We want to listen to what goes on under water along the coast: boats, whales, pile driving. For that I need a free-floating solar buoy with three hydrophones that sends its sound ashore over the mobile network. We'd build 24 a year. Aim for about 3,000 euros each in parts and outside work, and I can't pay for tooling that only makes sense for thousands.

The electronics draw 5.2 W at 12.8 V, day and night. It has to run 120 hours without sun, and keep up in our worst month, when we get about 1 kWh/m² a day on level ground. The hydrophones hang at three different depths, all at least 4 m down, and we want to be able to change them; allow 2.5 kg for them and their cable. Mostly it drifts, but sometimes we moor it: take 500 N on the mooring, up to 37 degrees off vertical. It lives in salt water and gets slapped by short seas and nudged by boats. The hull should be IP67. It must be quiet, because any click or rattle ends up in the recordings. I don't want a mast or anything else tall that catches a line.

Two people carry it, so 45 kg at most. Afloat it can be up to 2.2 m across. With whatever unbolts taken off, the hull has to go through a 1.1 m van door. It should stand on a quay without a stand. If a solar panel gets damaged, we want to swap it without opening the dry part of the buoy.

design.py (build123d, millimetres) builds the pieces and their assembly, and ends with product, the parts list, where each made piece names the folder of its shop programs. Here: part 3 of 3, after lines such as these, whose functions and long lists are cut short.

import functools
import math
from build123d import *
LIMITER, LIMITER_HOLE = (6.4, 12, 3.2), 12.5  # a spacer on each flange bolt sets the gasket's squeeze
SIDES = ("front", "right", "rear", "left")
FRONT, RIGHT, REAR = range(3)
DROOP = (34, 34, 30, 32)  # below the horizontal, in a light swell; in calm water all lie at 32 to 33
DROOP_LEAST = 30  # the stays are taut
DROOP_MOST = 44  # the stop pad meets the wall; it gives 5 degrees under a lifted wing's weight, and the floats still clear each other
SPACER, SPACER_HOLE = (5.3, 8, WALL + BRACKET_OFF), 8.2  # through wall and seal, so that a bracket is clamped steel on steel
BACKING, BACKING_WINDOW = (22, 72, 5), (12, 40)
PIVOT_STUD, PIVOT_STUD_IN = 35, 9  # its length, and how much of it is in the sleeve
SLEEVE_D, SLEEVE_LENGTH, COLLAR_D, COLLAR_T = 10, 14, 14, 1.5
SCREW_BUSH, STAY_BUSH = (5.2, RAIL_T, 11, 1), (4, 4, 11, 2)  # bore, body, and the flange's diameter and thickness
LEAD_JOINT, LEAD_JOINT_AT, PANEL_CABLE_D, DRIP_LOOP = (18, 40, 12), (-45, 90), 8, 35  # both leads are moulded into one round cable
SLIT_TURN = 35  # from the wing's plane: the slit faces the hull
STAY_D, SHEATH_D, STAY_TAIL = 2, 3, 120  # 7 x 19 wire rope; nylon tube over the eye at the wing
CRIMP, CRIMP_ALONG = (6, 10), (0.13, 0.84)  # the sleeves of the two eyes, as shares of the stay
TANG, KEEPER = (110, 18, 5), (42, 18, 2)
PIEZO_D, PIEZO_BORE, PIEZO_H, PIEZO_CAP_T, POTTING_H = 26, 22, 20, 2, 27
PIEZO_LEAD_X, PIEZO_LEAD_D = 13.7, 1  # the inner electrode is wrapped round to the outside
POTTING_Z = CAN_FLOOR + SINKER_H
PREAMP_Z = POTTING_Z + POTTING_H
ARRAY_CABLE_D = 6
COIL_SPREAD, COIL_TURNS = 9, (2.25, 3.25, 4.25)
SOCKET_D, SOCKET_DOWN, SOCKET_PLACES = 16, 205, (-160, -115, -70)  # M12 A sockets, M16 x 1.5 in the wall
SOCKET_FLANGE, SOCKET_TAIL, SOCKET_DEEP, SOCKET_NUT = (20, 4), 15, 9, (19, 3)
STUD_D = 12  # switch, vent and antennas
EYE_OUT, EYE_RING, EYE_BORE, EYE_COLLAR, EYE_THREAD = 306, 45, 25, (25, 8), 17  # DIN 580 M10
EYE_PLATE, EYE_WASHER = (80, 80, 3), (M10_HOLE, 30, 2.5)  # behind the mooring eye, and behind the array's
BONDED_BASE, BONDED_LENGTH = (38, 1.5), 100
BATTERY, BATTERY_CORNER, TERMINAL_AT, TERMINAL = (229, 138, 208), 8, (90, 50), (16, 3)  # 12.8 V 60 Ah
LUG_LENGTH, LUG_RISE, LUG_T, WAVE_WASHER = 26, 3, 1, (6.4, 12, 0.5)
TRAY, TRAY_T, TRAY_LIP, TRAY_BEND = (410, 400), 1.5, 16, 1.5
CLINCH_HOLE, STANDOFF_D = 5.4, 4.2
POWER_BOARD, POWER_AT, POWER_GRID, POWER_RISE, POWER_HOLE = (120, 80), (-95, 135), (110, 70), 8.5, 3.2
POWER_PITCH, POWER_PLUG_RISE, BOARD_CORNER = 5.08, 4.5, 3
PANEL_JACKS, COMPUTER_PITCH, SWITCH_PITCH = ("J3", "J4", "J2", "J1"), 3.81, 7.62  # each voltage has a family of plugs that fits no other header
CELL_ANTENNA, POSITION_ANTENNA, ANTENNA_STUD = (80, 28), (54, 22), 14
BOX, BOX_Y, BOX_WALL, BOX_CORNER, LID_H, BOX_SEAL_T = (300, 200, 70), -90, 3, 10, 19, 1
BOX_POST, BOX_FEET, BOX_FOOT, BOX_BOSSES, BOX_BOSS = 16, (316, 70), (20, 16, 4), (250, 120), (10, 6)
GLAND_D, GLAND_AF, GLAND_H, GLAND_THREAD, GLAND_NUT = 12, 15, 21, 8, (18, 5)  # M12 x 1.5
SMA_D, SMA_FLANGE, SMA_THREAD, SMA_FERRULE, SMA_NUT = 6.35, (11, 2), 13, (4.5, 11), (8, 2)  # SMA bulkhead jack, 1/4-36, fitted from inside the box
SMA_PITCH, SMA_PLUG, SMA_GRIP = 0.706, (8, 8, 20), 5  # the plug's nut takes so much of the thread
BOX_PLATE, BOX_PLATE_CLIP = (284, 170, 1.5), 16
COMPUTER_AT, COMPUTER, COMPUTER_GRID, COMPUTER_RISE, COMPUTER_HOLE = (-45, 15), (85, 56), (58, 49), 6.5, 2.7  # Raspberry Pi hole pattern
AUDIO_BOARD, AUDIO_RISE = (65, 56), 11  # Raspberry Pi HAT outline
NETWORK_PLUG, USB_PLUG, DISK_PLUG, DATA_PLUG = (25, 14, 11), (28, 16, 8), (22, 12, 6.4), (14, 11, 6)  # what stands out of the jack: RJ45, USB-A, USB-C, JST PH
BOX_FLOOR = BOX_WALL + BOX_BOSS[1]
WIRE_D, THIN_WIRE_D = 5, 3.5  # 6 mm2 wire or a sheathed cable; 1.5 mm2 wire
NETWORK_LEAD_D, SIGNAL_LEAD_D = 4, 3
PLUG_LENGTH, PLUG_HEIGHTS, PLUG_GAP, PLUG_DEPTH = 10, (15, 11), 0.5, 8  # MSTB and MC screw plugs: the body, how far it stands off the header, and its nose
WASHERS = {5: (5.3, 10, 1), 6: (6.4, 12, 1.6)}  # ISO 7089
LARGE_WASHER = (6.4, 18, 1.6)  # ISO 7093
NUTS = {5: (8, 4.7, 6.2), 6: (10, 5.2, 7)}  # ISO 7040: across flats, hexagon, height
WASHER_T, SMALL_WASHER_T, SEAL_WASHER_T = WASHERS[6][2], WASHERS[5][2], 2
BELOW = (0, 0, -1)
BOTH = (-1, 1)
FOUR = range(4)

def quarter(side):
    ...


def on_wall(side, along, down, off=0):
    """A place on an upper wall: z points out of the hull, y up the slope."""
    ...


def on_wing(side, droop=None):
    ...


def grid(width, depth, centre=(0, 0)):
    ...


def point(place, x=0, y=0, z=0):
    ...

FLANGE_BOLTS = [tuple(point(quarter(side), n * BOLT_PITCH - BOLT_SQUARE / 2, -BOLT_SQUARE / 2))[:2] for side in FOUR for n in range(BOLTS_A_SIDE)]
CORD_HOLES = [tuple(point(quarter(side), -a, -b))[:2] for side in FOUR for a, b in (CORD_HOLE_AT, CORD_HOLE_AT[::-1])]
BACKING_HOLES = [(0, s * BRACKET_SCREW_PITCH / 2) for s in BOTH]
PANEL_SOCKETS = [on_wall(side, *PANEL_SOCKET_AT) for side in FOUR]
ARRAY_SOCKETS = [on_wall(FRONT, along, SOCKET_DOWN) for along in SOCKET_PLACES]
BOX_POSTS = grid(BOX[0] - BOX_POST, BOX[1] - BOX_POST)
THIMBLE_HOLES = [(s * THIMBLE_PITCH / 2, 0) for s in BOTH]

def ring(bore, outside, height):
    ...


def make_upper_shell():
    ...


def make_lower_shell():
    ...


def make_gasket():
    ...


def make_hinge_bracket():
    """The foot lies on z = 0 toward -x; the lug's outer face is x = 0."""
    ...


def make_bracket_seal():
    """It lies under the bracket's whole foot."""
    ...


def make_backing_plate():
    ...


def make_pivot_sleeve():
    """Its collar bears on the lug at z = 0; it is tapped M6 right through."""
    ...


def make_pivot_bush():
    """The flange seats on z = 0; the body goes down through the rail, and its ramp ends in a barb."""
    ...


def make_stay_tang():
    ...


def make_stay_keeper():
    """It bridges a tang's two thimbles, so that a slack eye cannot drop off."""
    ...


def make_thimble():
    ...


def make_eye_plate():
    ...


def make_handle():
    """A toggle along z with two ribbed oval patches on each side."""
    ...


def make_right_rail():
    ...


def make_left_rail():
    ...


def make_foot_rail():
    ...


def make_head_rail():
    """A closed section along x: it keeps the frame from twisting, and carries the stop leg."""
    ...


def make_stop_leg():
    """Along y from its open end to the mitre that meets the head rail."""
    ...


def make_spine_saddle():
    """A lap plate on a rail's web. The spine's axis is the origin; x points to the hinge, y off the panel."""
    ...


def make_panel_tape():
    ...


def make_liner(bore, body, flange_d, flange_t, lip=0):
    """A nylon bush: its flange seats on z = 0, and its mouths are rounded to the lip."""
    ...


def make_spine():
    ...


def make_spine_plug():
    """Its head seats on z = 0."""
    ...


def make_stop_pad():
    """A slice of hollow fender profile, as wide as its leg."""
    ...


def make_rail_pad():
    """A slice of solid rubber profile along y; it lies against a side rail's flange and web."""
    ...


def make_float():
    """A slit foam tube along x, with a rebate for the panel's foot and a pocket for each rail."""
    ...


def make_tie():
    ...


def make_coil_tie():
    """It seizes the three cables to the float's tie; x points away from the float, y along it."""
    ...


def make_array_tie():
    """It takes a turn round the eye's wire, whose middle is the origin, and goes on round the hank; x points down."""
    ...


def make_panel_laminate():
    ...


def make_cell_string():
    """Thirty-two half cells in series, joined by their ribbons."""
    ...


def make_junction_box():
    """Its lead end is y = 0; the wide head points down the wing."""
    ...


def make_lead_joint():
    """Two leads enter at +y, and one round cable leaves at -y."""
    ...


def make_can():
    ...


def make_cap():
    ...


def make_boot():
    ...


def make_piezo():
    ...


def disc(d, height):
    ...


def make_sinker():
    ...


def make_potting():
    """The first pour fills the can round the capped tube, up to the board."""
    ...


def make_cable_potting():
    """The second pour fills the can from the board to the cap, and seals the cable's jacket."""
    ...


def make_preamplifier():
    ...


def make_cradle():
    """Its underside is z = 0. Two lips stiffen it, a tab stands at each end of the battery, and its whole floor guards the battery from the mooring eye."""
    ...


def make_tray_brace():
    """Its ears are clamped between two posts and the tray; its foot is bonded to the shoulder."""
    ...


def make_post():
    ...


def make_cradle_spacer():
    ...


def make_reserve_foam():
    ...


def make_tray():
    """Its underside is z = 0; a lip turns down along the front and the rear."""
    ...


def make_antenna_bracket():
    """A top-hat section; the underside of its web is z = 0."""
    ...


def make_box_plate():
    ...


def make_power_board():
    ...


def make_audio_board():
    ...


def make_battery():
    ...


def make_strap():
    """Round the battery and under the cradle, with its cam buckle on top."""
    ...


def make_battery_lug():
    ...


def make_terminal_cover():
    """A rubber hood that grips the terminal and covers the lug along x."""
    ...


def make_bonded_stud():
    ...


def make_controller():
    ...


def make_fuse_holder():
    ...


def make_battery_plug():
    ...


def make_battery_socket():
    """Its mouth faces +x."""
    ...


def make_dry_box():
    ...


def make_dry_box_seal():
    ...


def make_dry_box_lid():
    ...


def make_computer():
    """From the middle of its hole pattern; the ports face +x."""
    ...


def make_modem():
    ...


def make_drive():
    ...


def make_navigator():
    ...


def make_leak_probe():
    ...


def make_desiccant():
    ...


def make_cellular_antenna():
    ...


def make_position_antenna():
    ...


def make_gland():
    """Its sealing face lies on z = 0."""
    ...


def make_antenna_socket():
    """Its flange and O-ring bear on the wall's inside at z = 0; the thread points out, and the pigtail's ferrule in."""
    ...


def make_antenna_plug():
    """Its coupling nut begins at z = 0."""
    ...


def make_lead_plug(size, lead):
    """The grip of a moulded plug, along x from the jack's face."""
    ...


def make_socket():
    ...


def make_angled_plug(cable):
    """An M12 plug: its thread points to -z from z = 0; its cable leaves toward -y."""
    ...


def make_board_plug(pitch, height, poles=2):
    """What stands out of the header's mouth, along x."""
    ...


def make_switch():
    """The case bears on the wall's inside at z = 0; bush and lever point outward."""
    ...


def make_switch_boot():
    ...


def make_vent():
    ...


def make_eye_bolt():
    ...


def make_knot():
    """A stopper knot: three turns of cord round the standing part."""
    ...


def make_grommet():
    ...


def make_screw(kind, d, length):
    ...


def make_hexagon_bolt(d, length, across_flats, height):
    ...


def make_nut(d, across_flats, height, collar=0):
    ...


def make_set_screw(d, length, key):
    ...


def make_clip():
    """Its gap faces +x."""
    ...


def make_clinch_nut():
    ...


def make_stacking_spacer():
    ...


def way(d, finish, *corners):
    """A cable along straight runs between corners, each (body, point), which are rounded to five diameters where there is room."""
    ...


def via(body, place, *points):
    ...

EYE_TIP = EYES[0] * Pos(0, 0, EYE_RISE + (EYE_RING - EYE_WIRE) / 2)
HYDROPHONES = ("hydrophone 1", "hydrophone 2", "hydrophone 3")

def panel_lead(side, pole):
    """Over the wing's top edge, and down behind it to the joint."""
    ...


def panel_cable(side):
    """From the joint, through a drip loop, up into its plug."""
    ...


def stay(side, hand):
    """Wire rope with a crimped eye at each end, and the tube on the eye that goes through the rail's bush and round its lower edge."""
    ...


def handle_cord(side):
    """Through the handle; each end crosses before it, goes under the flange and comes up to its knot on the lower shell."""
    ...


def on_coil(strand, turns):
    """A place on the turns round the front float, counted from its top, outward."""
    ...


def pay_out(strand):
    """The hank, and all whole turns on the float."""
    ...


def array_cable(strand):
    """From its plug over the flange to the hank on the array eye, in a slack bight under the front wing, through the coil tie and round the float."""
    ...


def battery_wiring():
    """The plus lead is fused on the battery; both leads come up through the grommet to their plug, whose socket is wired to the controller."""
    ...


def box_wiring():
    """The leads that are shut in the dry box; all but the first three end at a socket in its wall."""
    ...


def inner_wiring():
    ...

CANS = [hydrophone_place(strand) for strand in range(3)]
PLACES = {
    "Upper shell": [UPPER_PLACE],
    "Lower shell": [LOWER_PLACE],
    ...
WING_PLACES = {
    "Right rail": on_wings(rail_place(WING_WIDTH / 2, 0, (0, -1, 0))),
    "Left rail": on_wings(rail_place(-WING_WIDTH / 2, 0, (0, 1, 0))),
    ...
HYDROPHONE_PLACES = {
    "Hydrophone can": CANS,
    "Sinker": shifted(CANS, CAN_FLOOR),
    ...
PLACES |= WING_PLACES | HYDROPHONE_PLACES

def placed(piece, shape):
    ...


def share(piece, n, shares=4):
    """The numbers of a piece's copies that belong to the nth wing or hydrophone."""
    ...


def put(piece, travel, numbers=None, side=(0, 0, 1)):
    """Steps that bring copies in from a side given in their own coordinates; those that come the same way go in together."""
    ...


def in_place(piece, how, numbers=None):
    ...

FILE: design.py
def group(name, steps, direction, travel):
    return [{"group": name, "steps": steps}, {"put": [f"@{name}"], "from": list(direction), "travel": travel}]


def wing_steps(side):
    def fit(piece, travel, way_in=(0, 0, 1)):
        return put(piece, travel, share(piece, side), way_in)
    slit = math.radians(SLIT_TURN)
    panel = {"put": [f"{piece}-{side + 1}" for piece in ("Panel laminate", "Cell string", "Junction box")], "from": fit("Panel laminate", 0)[0]["from"], "travel": 40}
    frame = (fit("Head rail", 40) + fit("Right rail", 40, (0, -1, 0)) + fit("Left rail", 40, (0, -1, 0)) + fit("Foot rail", 40, BELOW) + fit("Stop leg", 40, (0, -1, 0))
             + fit("Spine saddle", 40, (0, -1, 0)) + fit("Spine", 40, (-1, 0, 0)))
    liners = fit("Spine plug", 20) + fit("Pivot bush", 10) + fit("Stay bush", 10) + fit("Screw bush", 10)
    pads = fit("Stop pad", 30, BELOW) + fit("Rail pad", 30, BELOW) + fit("Panel tape", 20)
    screws = fit("Head screw", 30) + fit("Head washer", 15) + fit("Head nut", 15) + fit("Foot washer", 15) + fit("Foot screw", 25) + fit("Foot nut", 30)
    steps = (frame + liners + pads + [panel] + screws + fit("Pivot sleeve", 20, BELOW) + fit("Pivot clip", 20, (-1, 0, 0))
             + fit("Float", 90, (0, -math.cos(slit), math.sin(slit))) + in_place("Tie", "tied", share("Tie", side)))
    return group(f"{SIDES[side]} wing", steps, point(on_wall(side, 0, 0), z=1) - on_wall(side, 0, 0).position, 80)


def hydrophone_steps(n):
    stack = (("Hydrophone can", n + 1), ("Sinker", n + 1), ("Piezo cap", 2 * n + 1), ("Piezo tube", n + 1), ("Piezo cap", 2 * n + 2))
    steps = [step for piece, number in stack for step in put(piece, 80, [number])] + in_place("Potting", "poured", [n + 1])
    steps += put("Preamplifier", 50, [n + 1]) + in_place("Cable potting", "poured", [n + 1]) + put("Hydrophone cap", 50, [n + 1]) + put("Cable boot", 50, [n + 1])
    return group(HYDROPHONES[n], steps, (0, -1, 0), 80)


def pairs(first, second, join, each=1):
    """Joins each copy of the first piece to the copy of the second that carries so many of them."""
    return [[f"{first}-{n + 1}", f"{second}-{n // each + 1}", join] for n in range(len(PLACES[first]))]


def on_side_rails(piece, join):
    """Joins copies that alternate between the left and the right rail of each wing."""
    each = len(PLACES[piece]) // len(SIDES)
    return [[f"{piece}-{n + 1}", f"{('Left rail', 'Right rail')[n % 2]}-{n // each + 1}", join] for n in range(len(PLACES[piece]))]


def thread(male, d, pitch, start, end, at=(0, 0)):
    return {"male": male, "d": d, "pitch": pitch, "from": [*at, start], "to": [*at, end]}


def made(folder, material, finish, **more):
    return {"folder": folder, "material": material, "finish": finish, **more}


def bought(name, material, finish, grams, *threads):
    return {"bought": name, "material": material, "finish": finish, "grams": grams, **({"threads": list(threads)} if threads else {})}


def fastener(name, finish="stainless steel"):
    return {"bought": name, "material": "stainless steel 316", "finish": finish}


if __name__ == "__main__":
    washer, small_washer = ring(*WASHERS[6]), ring(*WASHERS[5])
    locknut, small_locknut = make_nut(6, *NUTS[6]), make_nut(5, *NUTS[5])
    crimp, socket = ring(2 * STAY_D, *CRIMP), make_socket()
    assembly = Compound(children=[
        *placed("Lower shell", make_lower_shell()),  # Lower shell
        *placed("Upper shell", make_upper_shell()),  # Upper shell
        *placed("Gasket", make_gasket()),  # Gasket
        *placed("Gasket limiter", ring(*LIMITER)),  # Gasket limiter

        *placed("Flange bolt", make_screw("cap", 6, 30)),  # Flange bolt
        *placed("Flange washer", ring(*LARGE_WASHER)),  # Flange washer
        *placed("Flange nut", locknut),  # Flange nut
        *placed("Stay tang", make_stay_tang()),  # Stay tang
        *placed("Stay thimble", make_thimble()),  # Stay thimble
        *placed("Stay keeper", make_stay_keeper()),  # Stay keeper
        *placed("Stay screw", make_screw("button", 5, 12)),  # Stay screw
        *placed("Handle", make_handle()),  # Handle
        *placed("Cord knot", make_knot()),  # Cord knot
        *placed("Bracket seal", make_bracket_seal()),  # Bracket seal
        *placed("Bracket spacer", ring(*SPACER)),  # Bracket spacer
        *placed("Hinge bracket", make_hinge_bracket()),  # Hinge bracket
        *placed("Backing plate", make_backing_plate()),  # Backing plate
        *placed("Sealing washer", ring(5, 12, SEAL_WASHER_T)),  # Sealing washer
        *placed("Bracket screw", make_screw("button", 5, 16)),  # Bracket screw
        *placed("Pivot sleeve", make_pivot_sleeve()),  # Pivot sleeve
        *placed("Pivot clip", make_clip()),  # Pivot clip
        *placed("Pivot washer", washer),  # Pivot washer
        *placed("Pivot bolt", make_set_screw(6, PIVOT_STUD, 3)),  # Pivot bolt
        *placed("Pivot nut", locknut),  # Pivot nut
        *placed("Hull crimp", crimp),  # Hull crimp
        *placed("Right rail", make_right_rail()),  # Right rail
        *placed("Left rail", make_left_rail()),  # Left rail
        *placed("Head rail", make_head_rail()),  # Head rail
        *placed("Foot rail", make_foot_rail()),  # Foot rail
        *placed("Stop leg", make_stop_leg()),  # Stop leg
        *placed("Spine saddle", make_spine_saddle()),  # Spine saddle
        *placed("Spine", make_spine()),  # Spine
        *placed("Spine plug", make_spine_plug()),  # Spine plug
        *placed("Pivot bush", make_pivot_bush()),  # Pivot bush
        *placed("Stay bush", make_liner(*STAY_BUSH, lip=1)),  # Stay bush
        *placed("Screw bush", make_liner(*SCREW_BUSH)),  # Screw bush
        *placed("Stop pad", make_stop_pad()),  # Stop pad
        *placed("Rail pad", make_rail_pad()),  # Rail pad
        *placed("Panel tape", make_panel_tape()),  # Panel tape
        *placed("Panel laminate", make_panel_laminate()),  # Panel laminate
        *placed("Cell string", make_cell_string()),  # Cell string
        *placed("Junction box", make_junction_box()),  # Junction box
        *placed("Head screw", make_hexagon_bolt(5, 16, 8, 3.5)),  # Head screw
        *placed("Head washer", small_washer),  # Head washer
        *placed("Head nut", small_locknut),  # Head nut
        *placed("Foot screw", make_screw("button", 5, 16)),  # Foot screw
        *placed("Foot washer", small_washer),  # Foot washer
        *placed("Foot nut", small_locknut),  # Foot nut
        *placed("Float", make_float()),  # Float
        *placed("Tie", make_tie()),  # Tie
        *placed("Wing crimp", crimp),  # Wing crimp
        *placed("Hydrophone can", make_can()),  # Hydrophone can
        *placed("Sinker", make_sinker()),  # Sinker
        *placed("Piezo cap", disc(PIEZO_D, PIEZO_CAP_T)),  # Piezo cap
        *placed("Piezo tube", make_piezo()),  # Piezo tube
        *placed("Potting", make_potting()),  # Potting
        *placed("Preamplifier", make_preamplifier()),  # Preamplifier
        *placed("Cable potting", make_cable_potting()),  # Cable potting
        *placed("Hydrophone cap", make_cap()),  # Hydrophone cap
        *placed("Cable boot", make_boot()),  # Cable boot
        *placed("Gland", make_gland()),  # Gland
        *placed("Gland nut", make_nut(GLAND_D, *GLAND_NUT)),  # Gland nut
        *placed("Antenna socket", make_antenna_socket()),  # Antenna socket
        *placed("Antenna nut", make_nut(SMA_D, *SMA_NUT)),  # Antenna nut
        *placed("Antenna plug", make_antenna_plug()),  # Antenna plug
        *placed("Array socket", socket),  # Array socket
        *placed("Probe socket", socket),  # Probe socket
        *placed("Panel socket", socket),  # Panel socket
        *placed("Socket nut", make_nut(SOCKET_D, *SOCKET_NUT)),  # Socket nut
        *placed("Array plug", make_angled_plug(ARRAY_CABLE_D)),  # Array plug
        *placed("Probe plug", make_angled_plug(WIRE_D)),  # Probe plug
        *placed("Panel plug", make_angled_plug(PANEL_CABLE_D)),  # Panel plug
        *placed("Lead joint", make_lead_joint()),  # Lead joint
        *placed("Array tie", make_array_tie()),  # Array tie
        *placed("Coil tie", make_coil_tie()),  # Coil tie
        *placed("Main switch", make_switch()),  # Main switch
        *placed("Switch boot", make_switch_boot()),  # Switch boot
        *placed("Vent", make_vent()),  # Vent
        *placed("Thin nut", make_nut(STUD_D, 18, 6)),  # Thin nut
        *placed("Antenna bracket", make_antenna_bracket()),  # Antenna bracket
        *placed("Position antenna", make_position_antenna()),  # Position antenna
        *placed("Cellular antenna", make_cellular_antenna()),  # Cellular antenna
        *placed("Eye bolt", make_eye_bolt()),  # Eye bolt
        *placed("Eye plate", make_eye_plate()),  # Eye plate
        *placed("Eye washer", ring(*EYE_WASHER)),  # Eye washer
        *placed("Eye nut", make_nut(10, 16, 8.4)),  # Eye nut
        *placed("Bonded stud", make_bonded_stud()),  # Bonded stud
        *placed("Leak probe", make_leak_probe()),  # Leak probe
        *placed("Cradle spacer", make_cradle_spacer()),  # Cradle spacer
        *placed("Cradle", make_cradle()),  # Cradle
        *placed("Post", make_post()),  # Post
        *placed("Battery", make_battery()),  # Battery
        *placed("Battery strap", make_strap()),  # Battery strap
        *placed("Battery lug", make_battery_lug()),  # Battery lug
        *placed("Terminal washer", ring(*WAVE_WASHER)),  # Terminal washer
        *placed("Terminal screw", make_screw("cap", 6, 12)),  # Terminal screw
        *placed("Terminal cover", make_terminal_cover()),  # Terminal cover
        *placed("Reserve foam", make_reserve_foam()),  # Reserve foam
        *placed("Tray brace", make_tray_brace()),  # Tray brace
        *placed("Tray", make_tray()),  # Tray
        *placed("Tray screw", make_screw("button", 6, 16)),  # Tray screw
        *placed("Clinch nut", make_clinch_nut()),  # Clinch nut
        *placed("Unit screw", make_screw("button", 4, 10)),  # Unit screw
        *placed("Grommet", make_grommet()),  # Grommet
        *placed("Board standoff", ring(3, STANDOFF_D, POWER_RISE + TRAY_T)),  # Board standoff
        *placed("Power board", make_power_board()),  # Power board
        *placed("Board plug", make_board_plug(POWER_PITCH, PLUG_HEIGHTS[0])),  # Board plug
        *placed("Computer plug", make_board_plug(COMPUTER_PITCH, PLUG_HEIGHTS[1], poles=4)),  # Computer plug
        *placed("Modem plug", make_board_plug(POWER_PITCH, PLUG_HEIGHTS[1])),  # Modem plug
        *placed("Switch plug", make_board_plug(SWITCH_PITCH, PLUG_HEIGHTS[0])),  # Switch plug
        *placed("Board screw", make_screw("pan", 3, 8)),  # Board screw
        *placed("Charge controller", make_controller()),  # Charge controller
        *placed("Data plug", make_lead_plug(DATA_PLUG, SIGNAL_LEAD_D)),  # Data plug
        *placed("Fuse holder", make_fuse_holder()),  # Fuse holder
        *placed("Battery socket", make_battery_socket()),  # Battery socket
        *placed("Battery plug", make_battery_plug()),  # Battery plug
        *placed("Desiccant", make_desiccant()),  # Desiccant
        *placed("Dry box", make_dry_box()),  # Dry box
        *placed("Dry box seal", make_dry_box_seal()),  # Dry box seal
        *placed("Dry box lid", make_dry_box_lid()),  # Dry box lid
        *placed("Lid screw", make_screw("pan", 4, 25)),  # Lid screw
        *placed("Box plate", make_box_plate()),  # Box plate
        *placed("Plate screw", make_screw("pan", 4, 6)),  # Plate screw
        *placed("Computer standoff", ring(2.5, STANDOFF_D, COMPUTER_RISE + BOX_PLATE[2])),  # Computer standoff
        *placed("Computer", make_computer()),  # Computer
        *placed("Stacking spacer", make_stacking_spacer()),  # Stacking spacer
        *placed("Audio board", make_audio_board()),  # Audio board
        *placed("Audio screw", make_screw("pan", 2.5, 6)),  # Audio screw
        *placed("Modem", make_modem()),  # Modem
        *placed("Data store", make_drive()),  # Data store
        *placed("Navigation module", make_navigator()),  # Navigation module
        *placed("Network plug", make_lead_plug(NETWORK_PLUG, NETWORK_LEAD_D)),  # Network plug
        *placed("USB plug", make_lead_plug(USB_PLUG, SIGNAL_LEAD_D)),  # USB plug
        *placed("Disk plug", make_lead_plug(DISK_PLUG, SIGNAL_LEAD_D)),  # Disk plug
    ])

    PANEL = "semi-flexible solar panel 50 W 18 V 2.8 A, 550 x 650, with junction box and leads"
    DRY_BOX = "polycarbonate enclosure 300 x 200 x 90, IP68, clear lid"
    GLAND = "cable gland M12 x 1.5 for 3 to 6.5 mm cable, IP68"
    SOCKET = "circular connector M12 {}, 4 pins, panel, front mount, IP68"
    SOCKET_THREADS = (thread(True, SOCKET_D, 1.5, 0, -SOCKET_TAIL), thread(False, 12, 1, SOCKET_FLANGE[1], SOCKET_FLANGE[1] - SOCKET_DEEP))
    PLUG_THREAD = thread(True, 12, 1, 0, 1 - SOCKET_DEEP)
    SWITCH = "toggle switch 30 A 12 V, on-off, with sealing boot, IP68"
    CRIMP_SLEEVE = bought("crimp sleeve for 2 mm wire rope, stainless A4", "stainless steel 316", "dark grey", 1.2)
    FRAME = ("aluminium 6061-T6", "black anodised")
    STAINLESS = ("stainless steel 316", "stainless steel")
    bolts, knots, deck_sockets = len(FLANGE_BOLTS), len(CORD_HOLES), len(ARRAY_SOCKETS + PANEL_SOCKETS)
    on_deck, on_box = (1, 2, 3), (4, 5, 6)  # the array's sockets and plugs

    product = {
        "name": "Solar sonar buoy",
        "yearly": 24,
        "pieces": {
            "Lower shell": made("lower_shell", "ASA", "#1b1c1f plastic"),
            "Upper shell": made("upper_shell", "ASA", "#565f6e plastic"),
            "Gasket": made("gasket", "foam", "#17181a foam"),  # closed-cell EPDM sponge, 50 kPa when squeezed
            "Stay tang": made("stay_tang", *STAINLESS, threads=[thread(False, 5, 0.8, 0, TANG[2], at) for at in THIMBLE_HOLES]),
            "Stay keeper": made("stay_keeper", *STAINLESS),
            "Handle": made("handle", "PA12", "black plastic"),
            "Bracket seal": made("bracket_seal", "foam", "#17181a foam"),  # the same sponge
            "Hinge bracket": made("hinge_bracket", "stainless steel 316", "blackened steel"),
            "Backing plate": made("backing_plate", *STAINLESS, threads=[thread(False, 5, 0.8, 0, BACKING[2], at) for at in BACKING_HOLES]),
            "Pivot sleeve": made("pivot_sleeve", *STAINLESS, threads=[thread(False, 6, 1, 0, SLEEVE_LENGTH)]),
            "Pivot bush": made("pivot_bush", "acetal (POM)", "black plastic"),
            "Right rail": made("right_rail", *FRAME),
            "Left rail": made("left_rail", *FRAME),
            "Head rail": made("head_rail", *FRAME),
            "Foot rail": made("foot_rail", *FRAME),
            "Stop leg": made("stop_leg", *FRAME),
            "Spine saddle": made("spine_saddle", *FRAME),
            "Spine": made("spine", *FRAME),
            "Stop pad": made("stop_pad", "rubber EPDM", "black rubber"),
            "Rail pad": made("rail_pad", "rubber EPDM", "black rubber"),
            "Float": made("float", "foam", "#2a2b2f foam"),
            "Hydrophone can": made("hydrophone_can", "PVC", "white plastic"),
            "Hydrophone cap": made("hydrophone_cap", "PVC", "white plastic"),
            "Sinker": made("sinker", *STAINLESS),
            "Preamplifier": made("preamplifier", "FR4", "green"),
            "Antenna bracket": made("antenna_bracket", "aluminium 5052-H32", "aluminium"),
            "Eye plate": made("eye_plate", *STAINLESS),
            "Cradle": made("cradle", "aluminium 5052-H32", "aluminium"),
            "Cradle spacer": made("cradle_spacer", "aluminium 6061-T6", "aluminium"),
            "Post": made("post", "aluminium 6061-T6", "aluminium"),
            "Reserve foam": made("reserve_foam", "foam", "#d8dde2 foam"),
            "Tray brace": made("tray_brace", "aluminium 5052-H32", "aluminium"),
            "Tray": made("tray", "aluminium 5052-H32", "aluminium"),
            "Box plate": made("box_plate", "aluminium 5052-H32", "aluminium"),
            "Power board": made("power_board", "FR4", "green"),
            "Audio board": made("audio_board", "FR4", "green"),
            "Flange bolt": fastener("ISO4762 M6x30", "blackened steel"),
            "Flange washer": bought("large washer ISO7093 M6, 18 x 1.6", "stainless steel 316", "blackened steel", 2.8),
            "Flange nut": fastener("ISO7040 M6"),
            "Stay screw": fastener("ISO7380 M5x12"),
            "Bracket screw": fastener("ISO7380 M5x16"),
            "Pivot washer": fastener("ISO7089 M6"),
            "Pivot bolt": fastener(f"ISO4026 M6x{PIVOT_STUD}"),
            "Pivot clip": fastener("DIN6799 8"),
            "Pivot nut": fastener("ISO7040 M6"),
            "Head screw": fastener("ISO4017 M5x16"),
            "Head washer": fastener("ISO7089 M5"),
            "Head nut": fastener("ISO7040 M5"),
            "Foot screw": fastener("ISO7380 M5x16"),
            "Foot washer": fastener("ISO7089 M5"),
            "Foot nut": fastener("ISO7040 M5"),
            "Thin nut": fastener("ISO4035 M12x1.5"),
            "Eye nut": fastener("ISO4032 M10"),
            "Terminal washer": fastener("DIN137 M6"),
            "Terminal screw": fastener("ISO4762 M6x12"),
            "Tray screw": fastener("ISO7380 M6x16"),
            "Clinch nut": fastener("CLINCH M4"),
            "Unit screw": fastener("ISO7380 M4x10"),
            "Board standoff": fastener("STANDOFF M3x10"),
            "Board screw": fastener("ISO7045 M3x8"),
            "Lid screw": fastener("ISO7045 M4x25"),
            "Plate screw": fastener("ISO7045 M4x6"),
            "Computer standoff": fastener("STANDOFF M2.5x8"),
            "Audio screw": fastener("ISO7045 M2.5x6"),
            "Stacking spacer": bought("male-female hexagon standoff M2.5 x 11 + 6", "brass", "brass", 1.8, thread(True, 2.5, 0.45, 0, -6), thread(False, 2.5, 0.45, AUDIO_RISE, AUDIO_RISE - 7)),
            "Gasket limiter": bought("nylon spacer for M6, 6.4 x 12 x 3.2", "pa66", "black plastic", 0.3),
            "Bracket spacer": bought("spacer for M5, 5.3 x 8 x 6.5, stainless A4", *STAINLESS, 1.5),
            "Stay thimble": bought("round solid thimble for 2 mm wire rope, 16 x 5.5, stainless A4", *STAINLESS, 6),
            "Stay bush": bought("flanged nylon guide bush 4 x 7 x 4, rounded mouths", "pa66", "black plastic", 0.3),
            "Screw bush": bought("nylon shoulder washer for M5, 7 x 2, flange 11 x 1", "pa66", "black plastic", 0.1),
            "Panel tape": bought("double-sided acrylic foam tape 20 x 2", "acrylic foam", "black rubber", 14),
            "Sealing washer": bought("sealing washer M5, 12 x 2, stainless with bonded EPDM", *STAINLESS, 1),
            "Spine plug": bought("end plug for round tube 22 x 1.5", "PVC", "black plastic", 2),
            "Hull crimp": CRIMP_SLEEVE,
            "Wing crimp": CRIMP_SLEEVE,
            "Cord knot": bought("polyester cord 4 mm, stopper knot", "polyester cord", "black fabric", 1),
            "Panel laminate": bought(PANEL, "PET laminate", "#f1f1ec plastic", 828),
            "Cell string": bought(PANEL, "silicon", "#1d2842 plastic", 110),
            "Junction box": bought(PANEL, "PC", "black plastic", 70),
            "Tie": {**bought("cable tie 4.8 x 370, nylon, 220 N", "pa66", "black plastic", 2.5), "flexible": True},
            "Piezo tube": bought("piezoceramic tube 26 x 22 x 20, PZT-5A", "ceramic", "silver", 23),
            "Piezo cap": bought("alumina disc 26 x 2", "ceramic", "white", 4),
            "Potting": bought("polyurethane potting resin", "polyurethane", "#b9822f plastic", 17),
            "Cable potting": bought("polyurethane cable-joint resin", "polyurethane", "#b9822f plastic", 17),
            "Cable boot": bought("strain relief boot for 6 mm cable", "rubber EPDM", "black rubber", 2),
            "Gland": bought(GLAND, "pa6", "black plastic", 4, thread(True, GLAND_D, 1.5, 0, -GLAND_THREAD)),
            "Gland nut": bought("locknut M12 x 1.5, nylon", "pa6", "black plastic", 1, thread(False, GLAND_D, 1.5, 0, GLAND_NUT[1])),
            "Antenna socket": bought("SMA bulkhead jack, rear mount, with O-ring and pigtail, IP68", "brass, gold plated", "brass", 6, thread(True, SMA_D, SMA_PITCH, 0, SMA_THREAD)),
            "Antenna nut": bought("nut 1/4-36 for an SMA bulkhead jack", "brass, gold plated", "brass", 0.4, thread(False, SMA_D, SMA_PITCH, 0, SMA_NUT[1])),
            "Antenna plug": bought("SMA plug for 5 mm coaxial cable", "brass, gold plated", "brass", 4, thread(False, SMA_D, SMA_PITCH, 0, SMA_GRIP)),
            "Array socket": bought(SOCKET.format("A"), "brass, nickel plated", "nickel", 21, *SOCKET_THREADS),
            "Probe socket": bought(SOCKET.format("B"), "brass, nickel plated", "nickel", 21, *SOCKET_THREADS),
            "Panel socket": bought(SOCKET.format("T 63 V 12 A"), "brass, nickel plated", "nickel", 21, *SOCKET_THREADS),
            "Socket nut": bought("locknut M16 x 1.5, nickel-plated brass", "brass, nickel plated", "nickel", 3, thread(False, SOCKET_D, 1.5, 0, SOCKET_NUT[1])),
            "Array plug": bought("circular cable plug M12 A, 4 pins, angled, IP68", "pa66", "black plastic", 23, PLUG_THREAD),
            "Probe plug": bought("circular cable plug M12 B, 4 pins, angled, IP68", "pa66", "black plastic", 23, PLUG_THREAD),
            "Panel plug": bought("circular cable plug M12 T 63 V 12 A, angled, for one cable of 6 to 8 mm, IP68", "pa66", "black plastic", 23, PLUG_THREAD),
            "Lead joint": bought("moulded Y joint, two 5 mm solar leads to an 8 mm cable 2 x 1.5 mm2, IP68", "TPU", "black rubber", 10),
            "Board plug": bought("screw plug MSTB 2.5/2-ST-5.08, 12 A", "pa66", "green plastic", 3.5),
            "Computer plug": bought("screw plug MC 1.5/4-ST-3.81, 8 A", "pa66", "green plastic", 3),
            "Modem plug": bought("screw plug MC 1.5/2-ST-5.08, 8 A", "pa66", "green plastic", 1.9),
            "Switch plug": bought("screw plug GMSTB 2.5/2-ST-7.62, 12 A", "pa66", "green plastic", 4),
            "Battery plug": bought("keyed two-pole plug with shrouded contacts, 45 A, for 6 mm2 wire", "pa66", "yellow plastic", 7),
            "Battery socket": bought("keyed two-pole socket with mounting feet, 45 A, for 6 mm2 wire", "pa66", "yellow plastic", 16),
            "Network plug": bought("RJ45 plug of a 0.25 m patch lead", "PVC", "blue plastic", 4),
            "USB plug": bought("USB-A plug of the disk's lead", "PVC", "black plastic", 5),
            "Disk plug": bought("USB-C plug of the disk's lead", "PVC", "black plastic", 3),
            "Data plug": bought("moulded JST PH plug, 4 pins, of the charge controller's serial lead", "PVC", "black plastic", 1),
            "Array tie": {**bought("releasable cable tie 4.8 x 300, nylon, 220 N", "pa66", "black plastic", 2), "flexible": True},
            "Coil tie": {**bought("releasable cable tie 4.8 x 150, nylon, 220 N", "pa66", "black plastic", 1), "flexible": True},
            "Main switch": bought(SWITCH, "pa66", "black plastic", 35, thread(True, STUD_D, 0.75, 0, 12)),
            "Switch boot": bought("toggle switch sealing boot with moulded-in nut M12 x 0.75", "silicone", "black rubber", 5, thread(False, STUD_D, 0.75, 0, 9)),
            "Vent": bought("membrane pressure vent M12 x 1.5 with O-ring, IP68", "pa6", "black plastic", 3, thread(True, STUD_D, 1.5, 0, -12)),
            "Position antenna": bought("active GNSS antenna, 54 mm puck, M12 stud", "ASA", "black plastic", 90, thread(True, STUD_D, 1.5, 0, -ANTENNA_STUD)),
            "Cellular antenna": bought("LTE antenna, 80 mm puck, M12 stud", "ASA", "black plastic", 130, thread(True, STUD_D, 1.5, 0, -ANTENNA_STUD)),
            "Eye bolt": bought("eye bolt DIN580 M10, 230 kg, stainless A4", *STAINLESS, 93, thread(True, 10, 1.5, 0, -EYE_THREAD)),
            "Eye washer": bought("large washer ISO7093 M10, 30 x 2.5", *STAINLESS, 12),
            "Bonded stud": bought("bonding stud M6 x 100 on a 38 mm base", *STAINLESS, 32, thread(True, 6, 1, BONDED_BASE[1], BONDED_BASE[1] + BONDED_LENGTH)),
            "Leak probe": bought("water leak probe, two electrodes", "ABS", "yellow plastic", 6),
            "Battery": bought("LiFePO4 battery 12.8 V 60 Ah, 229 x 138 x 208, with BMS protection and thermistor", "ABS", "#e08a1e plastic", 6500,
                              *[thread(False, 6, 1, BATTERY[2] + TERMINAL[1], BATTERY[2] - 10, (s * TERMINAL_AT[0], TERMINAL_AT[1])) for s in BOTH]),
            "Battery strap": {**bought("webbing strap 25 mm with cam buckle", "fabric", "black fabric", 45), "flexible": True},
            "Battery lug": bought("tubular cable lug for 6 mm2 wire and an M6 stud", "copper, tinned", "tin", 2),
            "Terminal cover": bought("insulating cover for an M6 battery terminal", "rubber", "red rubber", 4),
            "Grommet": {**bought("rubber grommet for a 25 mm hole, 25 x 19, 1.5 mm panel", "rubber", "black rubber", 2.5), "flexible": True},
            "Charge controller": bought("MPPT solar charge controller 75 V 15 A, common negative, with load output, low-voltage cut-off and serial data port", "aluminium and PC", "#1f7fc4 plastic", 500),
            "Fuse holder": bought("sealed in-line fuse holder with 25 A blade fuse", "pa66", "black plastic", 35),
            "Desiccant": bought("silica gel bag 50 g", "silica gel", "white", 50),
            "Dry box": bought(DRY_BOX, "PC", "light grey plastic", 480, *[thread(False, 4, 0.7, z, z - BOX_BOSS[1], at) for z, places in ((BOX_FLOOR, grid(*BOX_BOSSES)), (BOX[2], BOX_POSTS)) for at in places]),
            "Dry box seal": bought(DRY_BOX, "silicone", "black rubber", 5),
            "Dry box lid": bought(DRY_BOX, "PC", "clear", 270),
            "Computer": bought("single-board computer Raspberry Pi 5, 5 V 3 W", "FR4", "green", 55),
            "Modem": bought("LTE to Ethernet gateway 9-30 V 1 W", "aluminium", "#3b4552 paint", 134),
            "Data store": bought("USB solid-state disk 1 TB, 5 V 0.3 W", "aluminium", "dark grey paint", 35),
            "Navigation module": bought("GNSS receiver with pulse output and nine-axis motion sensor, 5 V 0.2 W", "aluminium", "red paint", 25),
        },
        "bodies": {
            "hull": ["Lower shell-1"],
            **{SIDES[side]: [f"{piece}-{n}" for piece in WING_PLACES for n in share(piece, side)] + ["Coil tie-1"] * (side == FRONT) for side in FOUR},
            **{name: [f"{piece}-{n}" for piece in HYDROPHONE_PLACES for n in share(piece, strand, len(HYDROPHONES))] for strand, name in enumerate(HYDROPHONES)},
            **{f"handle {side + 1}": [f"Handle-{side + 1}"] for side in FOUR},
        },
        # Screws and nuts without a nylon insert or a spring washer are set with threadlocker, which is listed as no join
        "joins": [
            # the wing frames are TIG welded in a jig
            *[join for piece in ("Head rail", "Foot rail", "Spine") for rail_name in ("Right rail", "Left rail") for join in pairs(piece, rail_name, "weld")],
            *pairs("Stop leg", "Head rail", "weld"), *on_side_rails("Spine saddle", "weld"), *pairs("Spine saddle", "Spine", "weld", 2),
            # once a frame is anodised, its pivot bushes are pressed in past their barbs, its nylon bushes are bedded in sealant, and its pads are bonded on
            *on_side_rails("Pivot bush", "press"), *on_side_rails("Stay bush", "glue"), *on_side_rails("Screw bush", "glue"),
            *pairs("Stop pad", "Stop leg", "glue"), *on_side_rails("Rail pad", "glue"),
            # polyurethane adhesive and tape bond each panel to its frame all round, so that it bears a wave as a stretched skin
            *[join for piece in ("Right rail", "Left rail", "Foot rail", "Panel tape") for join in pairs("Panel laminate", piece, "glue")], *pairs("Panel tape", "Head rail", "glue"),
            *pairs("Tie", "Float", "tie", 4), *pairs("Array tie", "Eye bolt", "tie"), ["Coil tie-1", "Tie-3", "tie"],
            # the panels come laminated
            *pairs("Cell string", "Panel laminate", "glue"), *pairs("Junction box", "Panel laminate", "glue"),
            # polyurethane sealant closes the spines and beds eyes and sockets; vent and switch have seals of their own
            *pairs("Spine plug", "Spine", "glue", 2), *pairs("Eye bolt", "Lower shell", "glue", 2), *pairs("Eye washer", "Lower shell", "glue"),
            *pairs("Panel socket", "Upper shell", "glue", 4), *pairs("Probe socket", "Dry box", "glue"),
            *[[f"Array socket-{n}", wall, "glue"] for numbers, wall in ((on_deck, "Upper shell-1"), (on_box, "Dry box-1")) for n in numbers],
            # methacrylate adhesive in the hull
            *pairs("Backing plate", "Upper shell", "glue", 8), *pairs("Antenna bracket", "Upper shell", "glue"),
            *pairs("Bonded stud", "Lower shell", "glue", 4), *pairs("Tray brace", "Lower shell", "glue", 2), *pairs("Eye plate", "Lower shell", "glue"),
            # foam tape holds the small units
            *pairs("Modem", "Box plate", "glue"), *pairs("Data store", "Box plate", "glue"), *pairs("Navigation module", "Box plate", "glue"),
            *pairs("Desiccant", "Tray", "glue"), *pairs("Leak probe", "Lower shell", "glue"),
            # nuts and standoffs are clinched into the sheet
            *pairs("Clinch nut", "Tray", "press", 10), *pairs("Board standoff", "Tray", "press", 4), *pairs("Computer standoff", "Box plate", "press", 4),
            # the straps are buckled, the fuse holder is bonded to one of them with polyurethane adhesive, and the cover is stretched over its terminal
            *pairs("Battery strap", "Battery", "tie", 2), *pairs("Fuse holder", "Battery strap", "glue"), *pairs("Terminal cover", "Battery", "press"),
            # epoxy, solvent cement and potting resin in the hydrophones
            *[join for piece in ("Sinker", "Potting", "Cable potting", "Hydrophone cap") for join in pairs(piece, "Hydrophone can", "glue")],
            *pairs("Piezo cap", "Piezo tube", "glue", 2), *pairs("Potting", "Piezo tube", "glue"), *pairs("Preamplifier", "Potting", "glue"), *pairs("Cable boot", "Hydrophone cap", "glue"),
        ],
        "joints": [
            # buoyancy raises a wing and its weight lowers it
            *[{"name": f"{SIDES[side]} hinge", "type": "hinge", "on": "hull", "moves": SIDES[side], "at": on_wing(side).position, "axis": point(quarter(side), 1),
               "range": [DROOP_LEAST - DROOP[side], DROOP_MOST - DROOP[side]], "holds_by": "load"} for side in FOUR],
            # there is no winch: a hand opens the two releasable ties, feeds cable out of the hank or off the float, and draws them tight again
            *[{"name": f"lower {name}", "type": "cord", "on": "front", "moves": name, "at": on_coil(n, COIL_TURNS[n]), "axis": BELOW,
               "range": [0, pay_out(n)]} for n, name in enumerate(HYDROPHONES)],
            # a handle lies on the flange, and is free every way as far as its cord goes
            *[{"name": f"handle {n + 1} on its cord", "type": "hinge", "on": "hull", "moves": f"handle {n + 1}", "at": at.position, "axis": point(at, z=1) - at.position, "slack": True}
              for n, at in enumerate(PLACES["Handle"])],
        ],
        # A wing's stop pad meets the wall, and its two stays end the other way. An overload squeezes that pad until both rail pads land on the bolted flange
        "stops": [{"joint": f"{SIDES[side]} hinge", "at": DROOP_MOST - DROOP[side], "between": [f"Stop pad-{side + 1}", "Upper shell-1"]} for side in FOUR],
        # Supply rails
        #   18 V, 11 A at most: four panels, each by its M12 plug and two 1.5 mm2 wires to J1-J4 of the power board, through a blocking diode each, and from J5 to the charge controller
        #   12.8 V, 15 A: battery, 25 A fuse on 76 mm of lead, keyed plug, charge controller; 6 mm2. The panels are unplugged before the battery is
        #   12.8 V, 0.4 A, 2 A at most: the controller's load output to J6; by J9 through the main switch, fuse F2 and J8 to the modem
        #   5 V, 3 A at most: from J6 by fuse F1, step-down converter and J7 to J2 of the audio board, which feeds the computer, its USB disk, and the navigation module on its J7
        #     The main switch enables the converter, which runs on for 25 s after the switch is opened
        #   3.3 V, 60 mA: the audio board's regulator feeds its converters and, through 220 ohms each, J3-J5 and the array sockets, the three preamplifiers
        # Signals: hydrophones to J3-J5 and the leak probe to J6 of the audio board, by M12 sockets in the dry box; network lead to the modem; an SMA lead to each antenna
        # Two more cores of the 5 V cable warn the computer. RUN (GPIO 23) falls when the main switch is opened, and the computer closes its files and halts.
        #   CHARGE (GPIO 13, serial) brings battery volts, charge and load current from the controller's data port by J10 each second: the computer reports them,
        #   sheds load, and halts at 12.0 V, hours before the controller cuts off at 11.1 V
        # There is no motor, brake, encoder or stop button
        "cables": [
            *[panel_lead(side, pole) for side in FOUR for pole in BOTH],
            *[panel_cable(side) for side in FOUR],
            *[cable for side in FOUR for hand in BOTH for cable in stay(side, hand)],
            *[handle_cord(side) for side in FOUR],
            *[array_cable(strand) for strand in range(3)],
            *[way(PIEZO_LEAD_D, "red plastic", *via(name, can, (s * PIEZO_LEAD_X, 0, POTTING_Z + PIEZO_H), (s * PIEZO_LEAD_X, 0, PREAMP_Z))) for name, can in zip(HYDROPHONES, CANS) for s in BOTH],
            *battery_wiring(), *box_wiring(), *inner_wiring(),
        ],
        # The straps are laid through the cradle before it goes in. The dry box is wired and shut on the bench, and the deck's leads are plugged in
        # while it hangs above its seat; crimps, plugs and boots are threaded on their wires first
        "order": [
            *put("Lower shell", 300, side=BELOW), *put("Bonded stud", 280), *put("Leak probe", 280),
            *put("Eye plate", 60), *put("Eye bolt", 60), *put("Eye washer", 30), *put("Eye nut", 30), *put("Cradle spacer", 120), *put("Reserve foam", 280),

            *put("Cradle", 280), *put("Post", 60), *put("Tray brace", 60), *put("Battery", 260), *in_place("Battery strap", "threaded"), *put("Fuse holder", 40),
            *put("Battery lug", 30), *put("Terminal washer", 30), *put("Terminal screw", 30), *put("Terminal cover", 30),
            *group("tray", [
                *put("Tray", 30), *put("Clinch nut", 20), *put("Board standoff", 20, side=BELOW), *put("Grommet", 20),
                *group("dry box", [
                    *put("Dry box", 30),
                    *group("computer stack", [
                        *put("Box plate", 30), *put("Computer standoff", 20, side=BELOW), *put("Computer", 30), *put("Stacking spacer", 30),
                        *put("Audio board", 30), *put("Audio screw", 20), *put("Modem", 40), *put("Data store", 40), *put("Navigation module", 40),
                        *[step for plug in ("Network plug", "USB plug", "Disk plug") for step in put(plug, 15, side=(1, 0, 0))]], (0, 0, 1), 80),
                    *put("Plate screw", 80), *put("Gland", 30), *put("Gland nut", 14), *put("Antenna socket", 16, side=BELOW), *put("Antenna nut", 14),
                    *put("Array socket", 30, on_box), *put("Probe socket", 30), *put("Socket nut", 20, range(deck_sockets + 1, len(PLACES["Socket nut"]) + 1)),
                    *put("Dry box seal", 20), *put("Dry box lid", 30), *put("Lid screw", 40)], (0, 0, 1), 40),
                *put("Charge controller", 60), *put("Battery socket", 60), *put("Unit screw", 100), *put("Power board", 40), *put("Board screw", 30),
                *[step for plug in ("Computer plug", "Modem plug", "Data plug") for step in put(plug, 20, side=(1, 0, 0))], *put("Desiccant", 40)], (0, 0, 1), 80),
            *put("Tray screw", 100), *put("Probe plug", 30), *put("Battery plug", 20, side=(1, 0, 0)),
            *in_place("Cord knot", "tied", range(1, knots + 1)), *put("Gasket", 140), *put("Gasket limiter", 20),
            *put("Array plug", 30, on_box), *put("Antenna plug", 20), *put("Switch plug", 20, side=(1, 0, 0)), *put("Board plug", 20, side=(1, 0, 0)),
            *group("deck", [
                *put("Upper shell", 30), *put("Backing plate", 20), *put("Bracket spacer", 20), *put("Bracket seal", 30), *put("Hinge bracket", 30),
                *put("Sealing washer", 30), *put("Bracket screw", 40),
                *put("Panel socket", 30), *put("Array socket", 30, on_deck), *put("Socket nut", 20, range(1, deck_sockets + 1)),
                *put("Main switch", 40, side=BELOW), *put("Switch boot", 40), *put("Vent", 30), *put("Thin nut", 20, [1]),
                *group("antennas", [*put("Antenna bracket", 30), *put("Position antenna", 60), *put("Cellular antenna", 60), *put("Thin nut", 20, [2, 3])], BELOW, 280)], (0, 0, 1), 140),
            *put("Flange washer", 20, range(1, bolts + 1)), *put("Flange bolt", 40), *put("Stay tang", 30),
            *put("Flange washer", 20, range(bolts + 1, len(PLACES["Flange washer"]) + 1)), *put("Flange nut", 20),
            *put("Array plug", 30, on_deck), *put("Panel plug", 30), *put("Lead joint", 30),
            {"put": [f"Handle-{side + 1}" for side in FOUR], "from": [0, 0, 1], "travel": 40}, *in_place("Cord knot", "tied", range(knots + 1, len(PLACES["Cord knot"]) + 1)),
            *[step for side in FOUR for step in wing_steps(side)],
            *put("Pivot bolt", 25), *put("Pivot washer", 30), *put("Pivot nut", 30),
            *put("Wing crimp", 20), *put("Hull crimp", 20), *put("Stay thimble", 20), *put("Stay keeper", 20), *put("Stay screw", 20),
            *[step for n in range(3) for step in hydrophone_steps(n)], *in_place("Array tie", "tied"), *in_place("Coil tie", "tied"),
        ],
        "show": [
            {"move": {"front hinge": -4, "rear hinge": 13, "left hinge": 5, "right hinge": 3}, "seconds": 1.1},
            {"move": {"front hinge": 3, "rear hinge": 7, "left hinge": -2, "right hinge": 9}, "seconds": 1.1},
            {"move": {"front hinge": 9, "rear hinge": 0, "left hinge": 5, "right hinge": 3}, "seconds": 1.1},
            {"move": {"front hinge": -1, "rear hinge": 7, "left hinge": 11, "right hinge": -4}, "seconds": 1.1},
            {"move": {"left hinge": 1, "right hinge": -1, "rear hinge": 3, **{f"lower {name}": 120 * (n + 1) for n, name in enumerate(HYDROPHONES)}}, "seconds": 1.6},
        ],
        "tools": [{"on": "Eye bolt-1", "at": EYE_TIP.position, "payload_kg": 2.5}],
        "balances": True,
        "stands": False,
        "spec": {"grams": 34000, "volts": 12.8, "watts": 5.2, "ip": 67, "run_hours": 120,
                 "loads": [{"on": "Eye bolt-2", "newtons": 500, "way": [0, 0.6, -0.8]}]},
    }
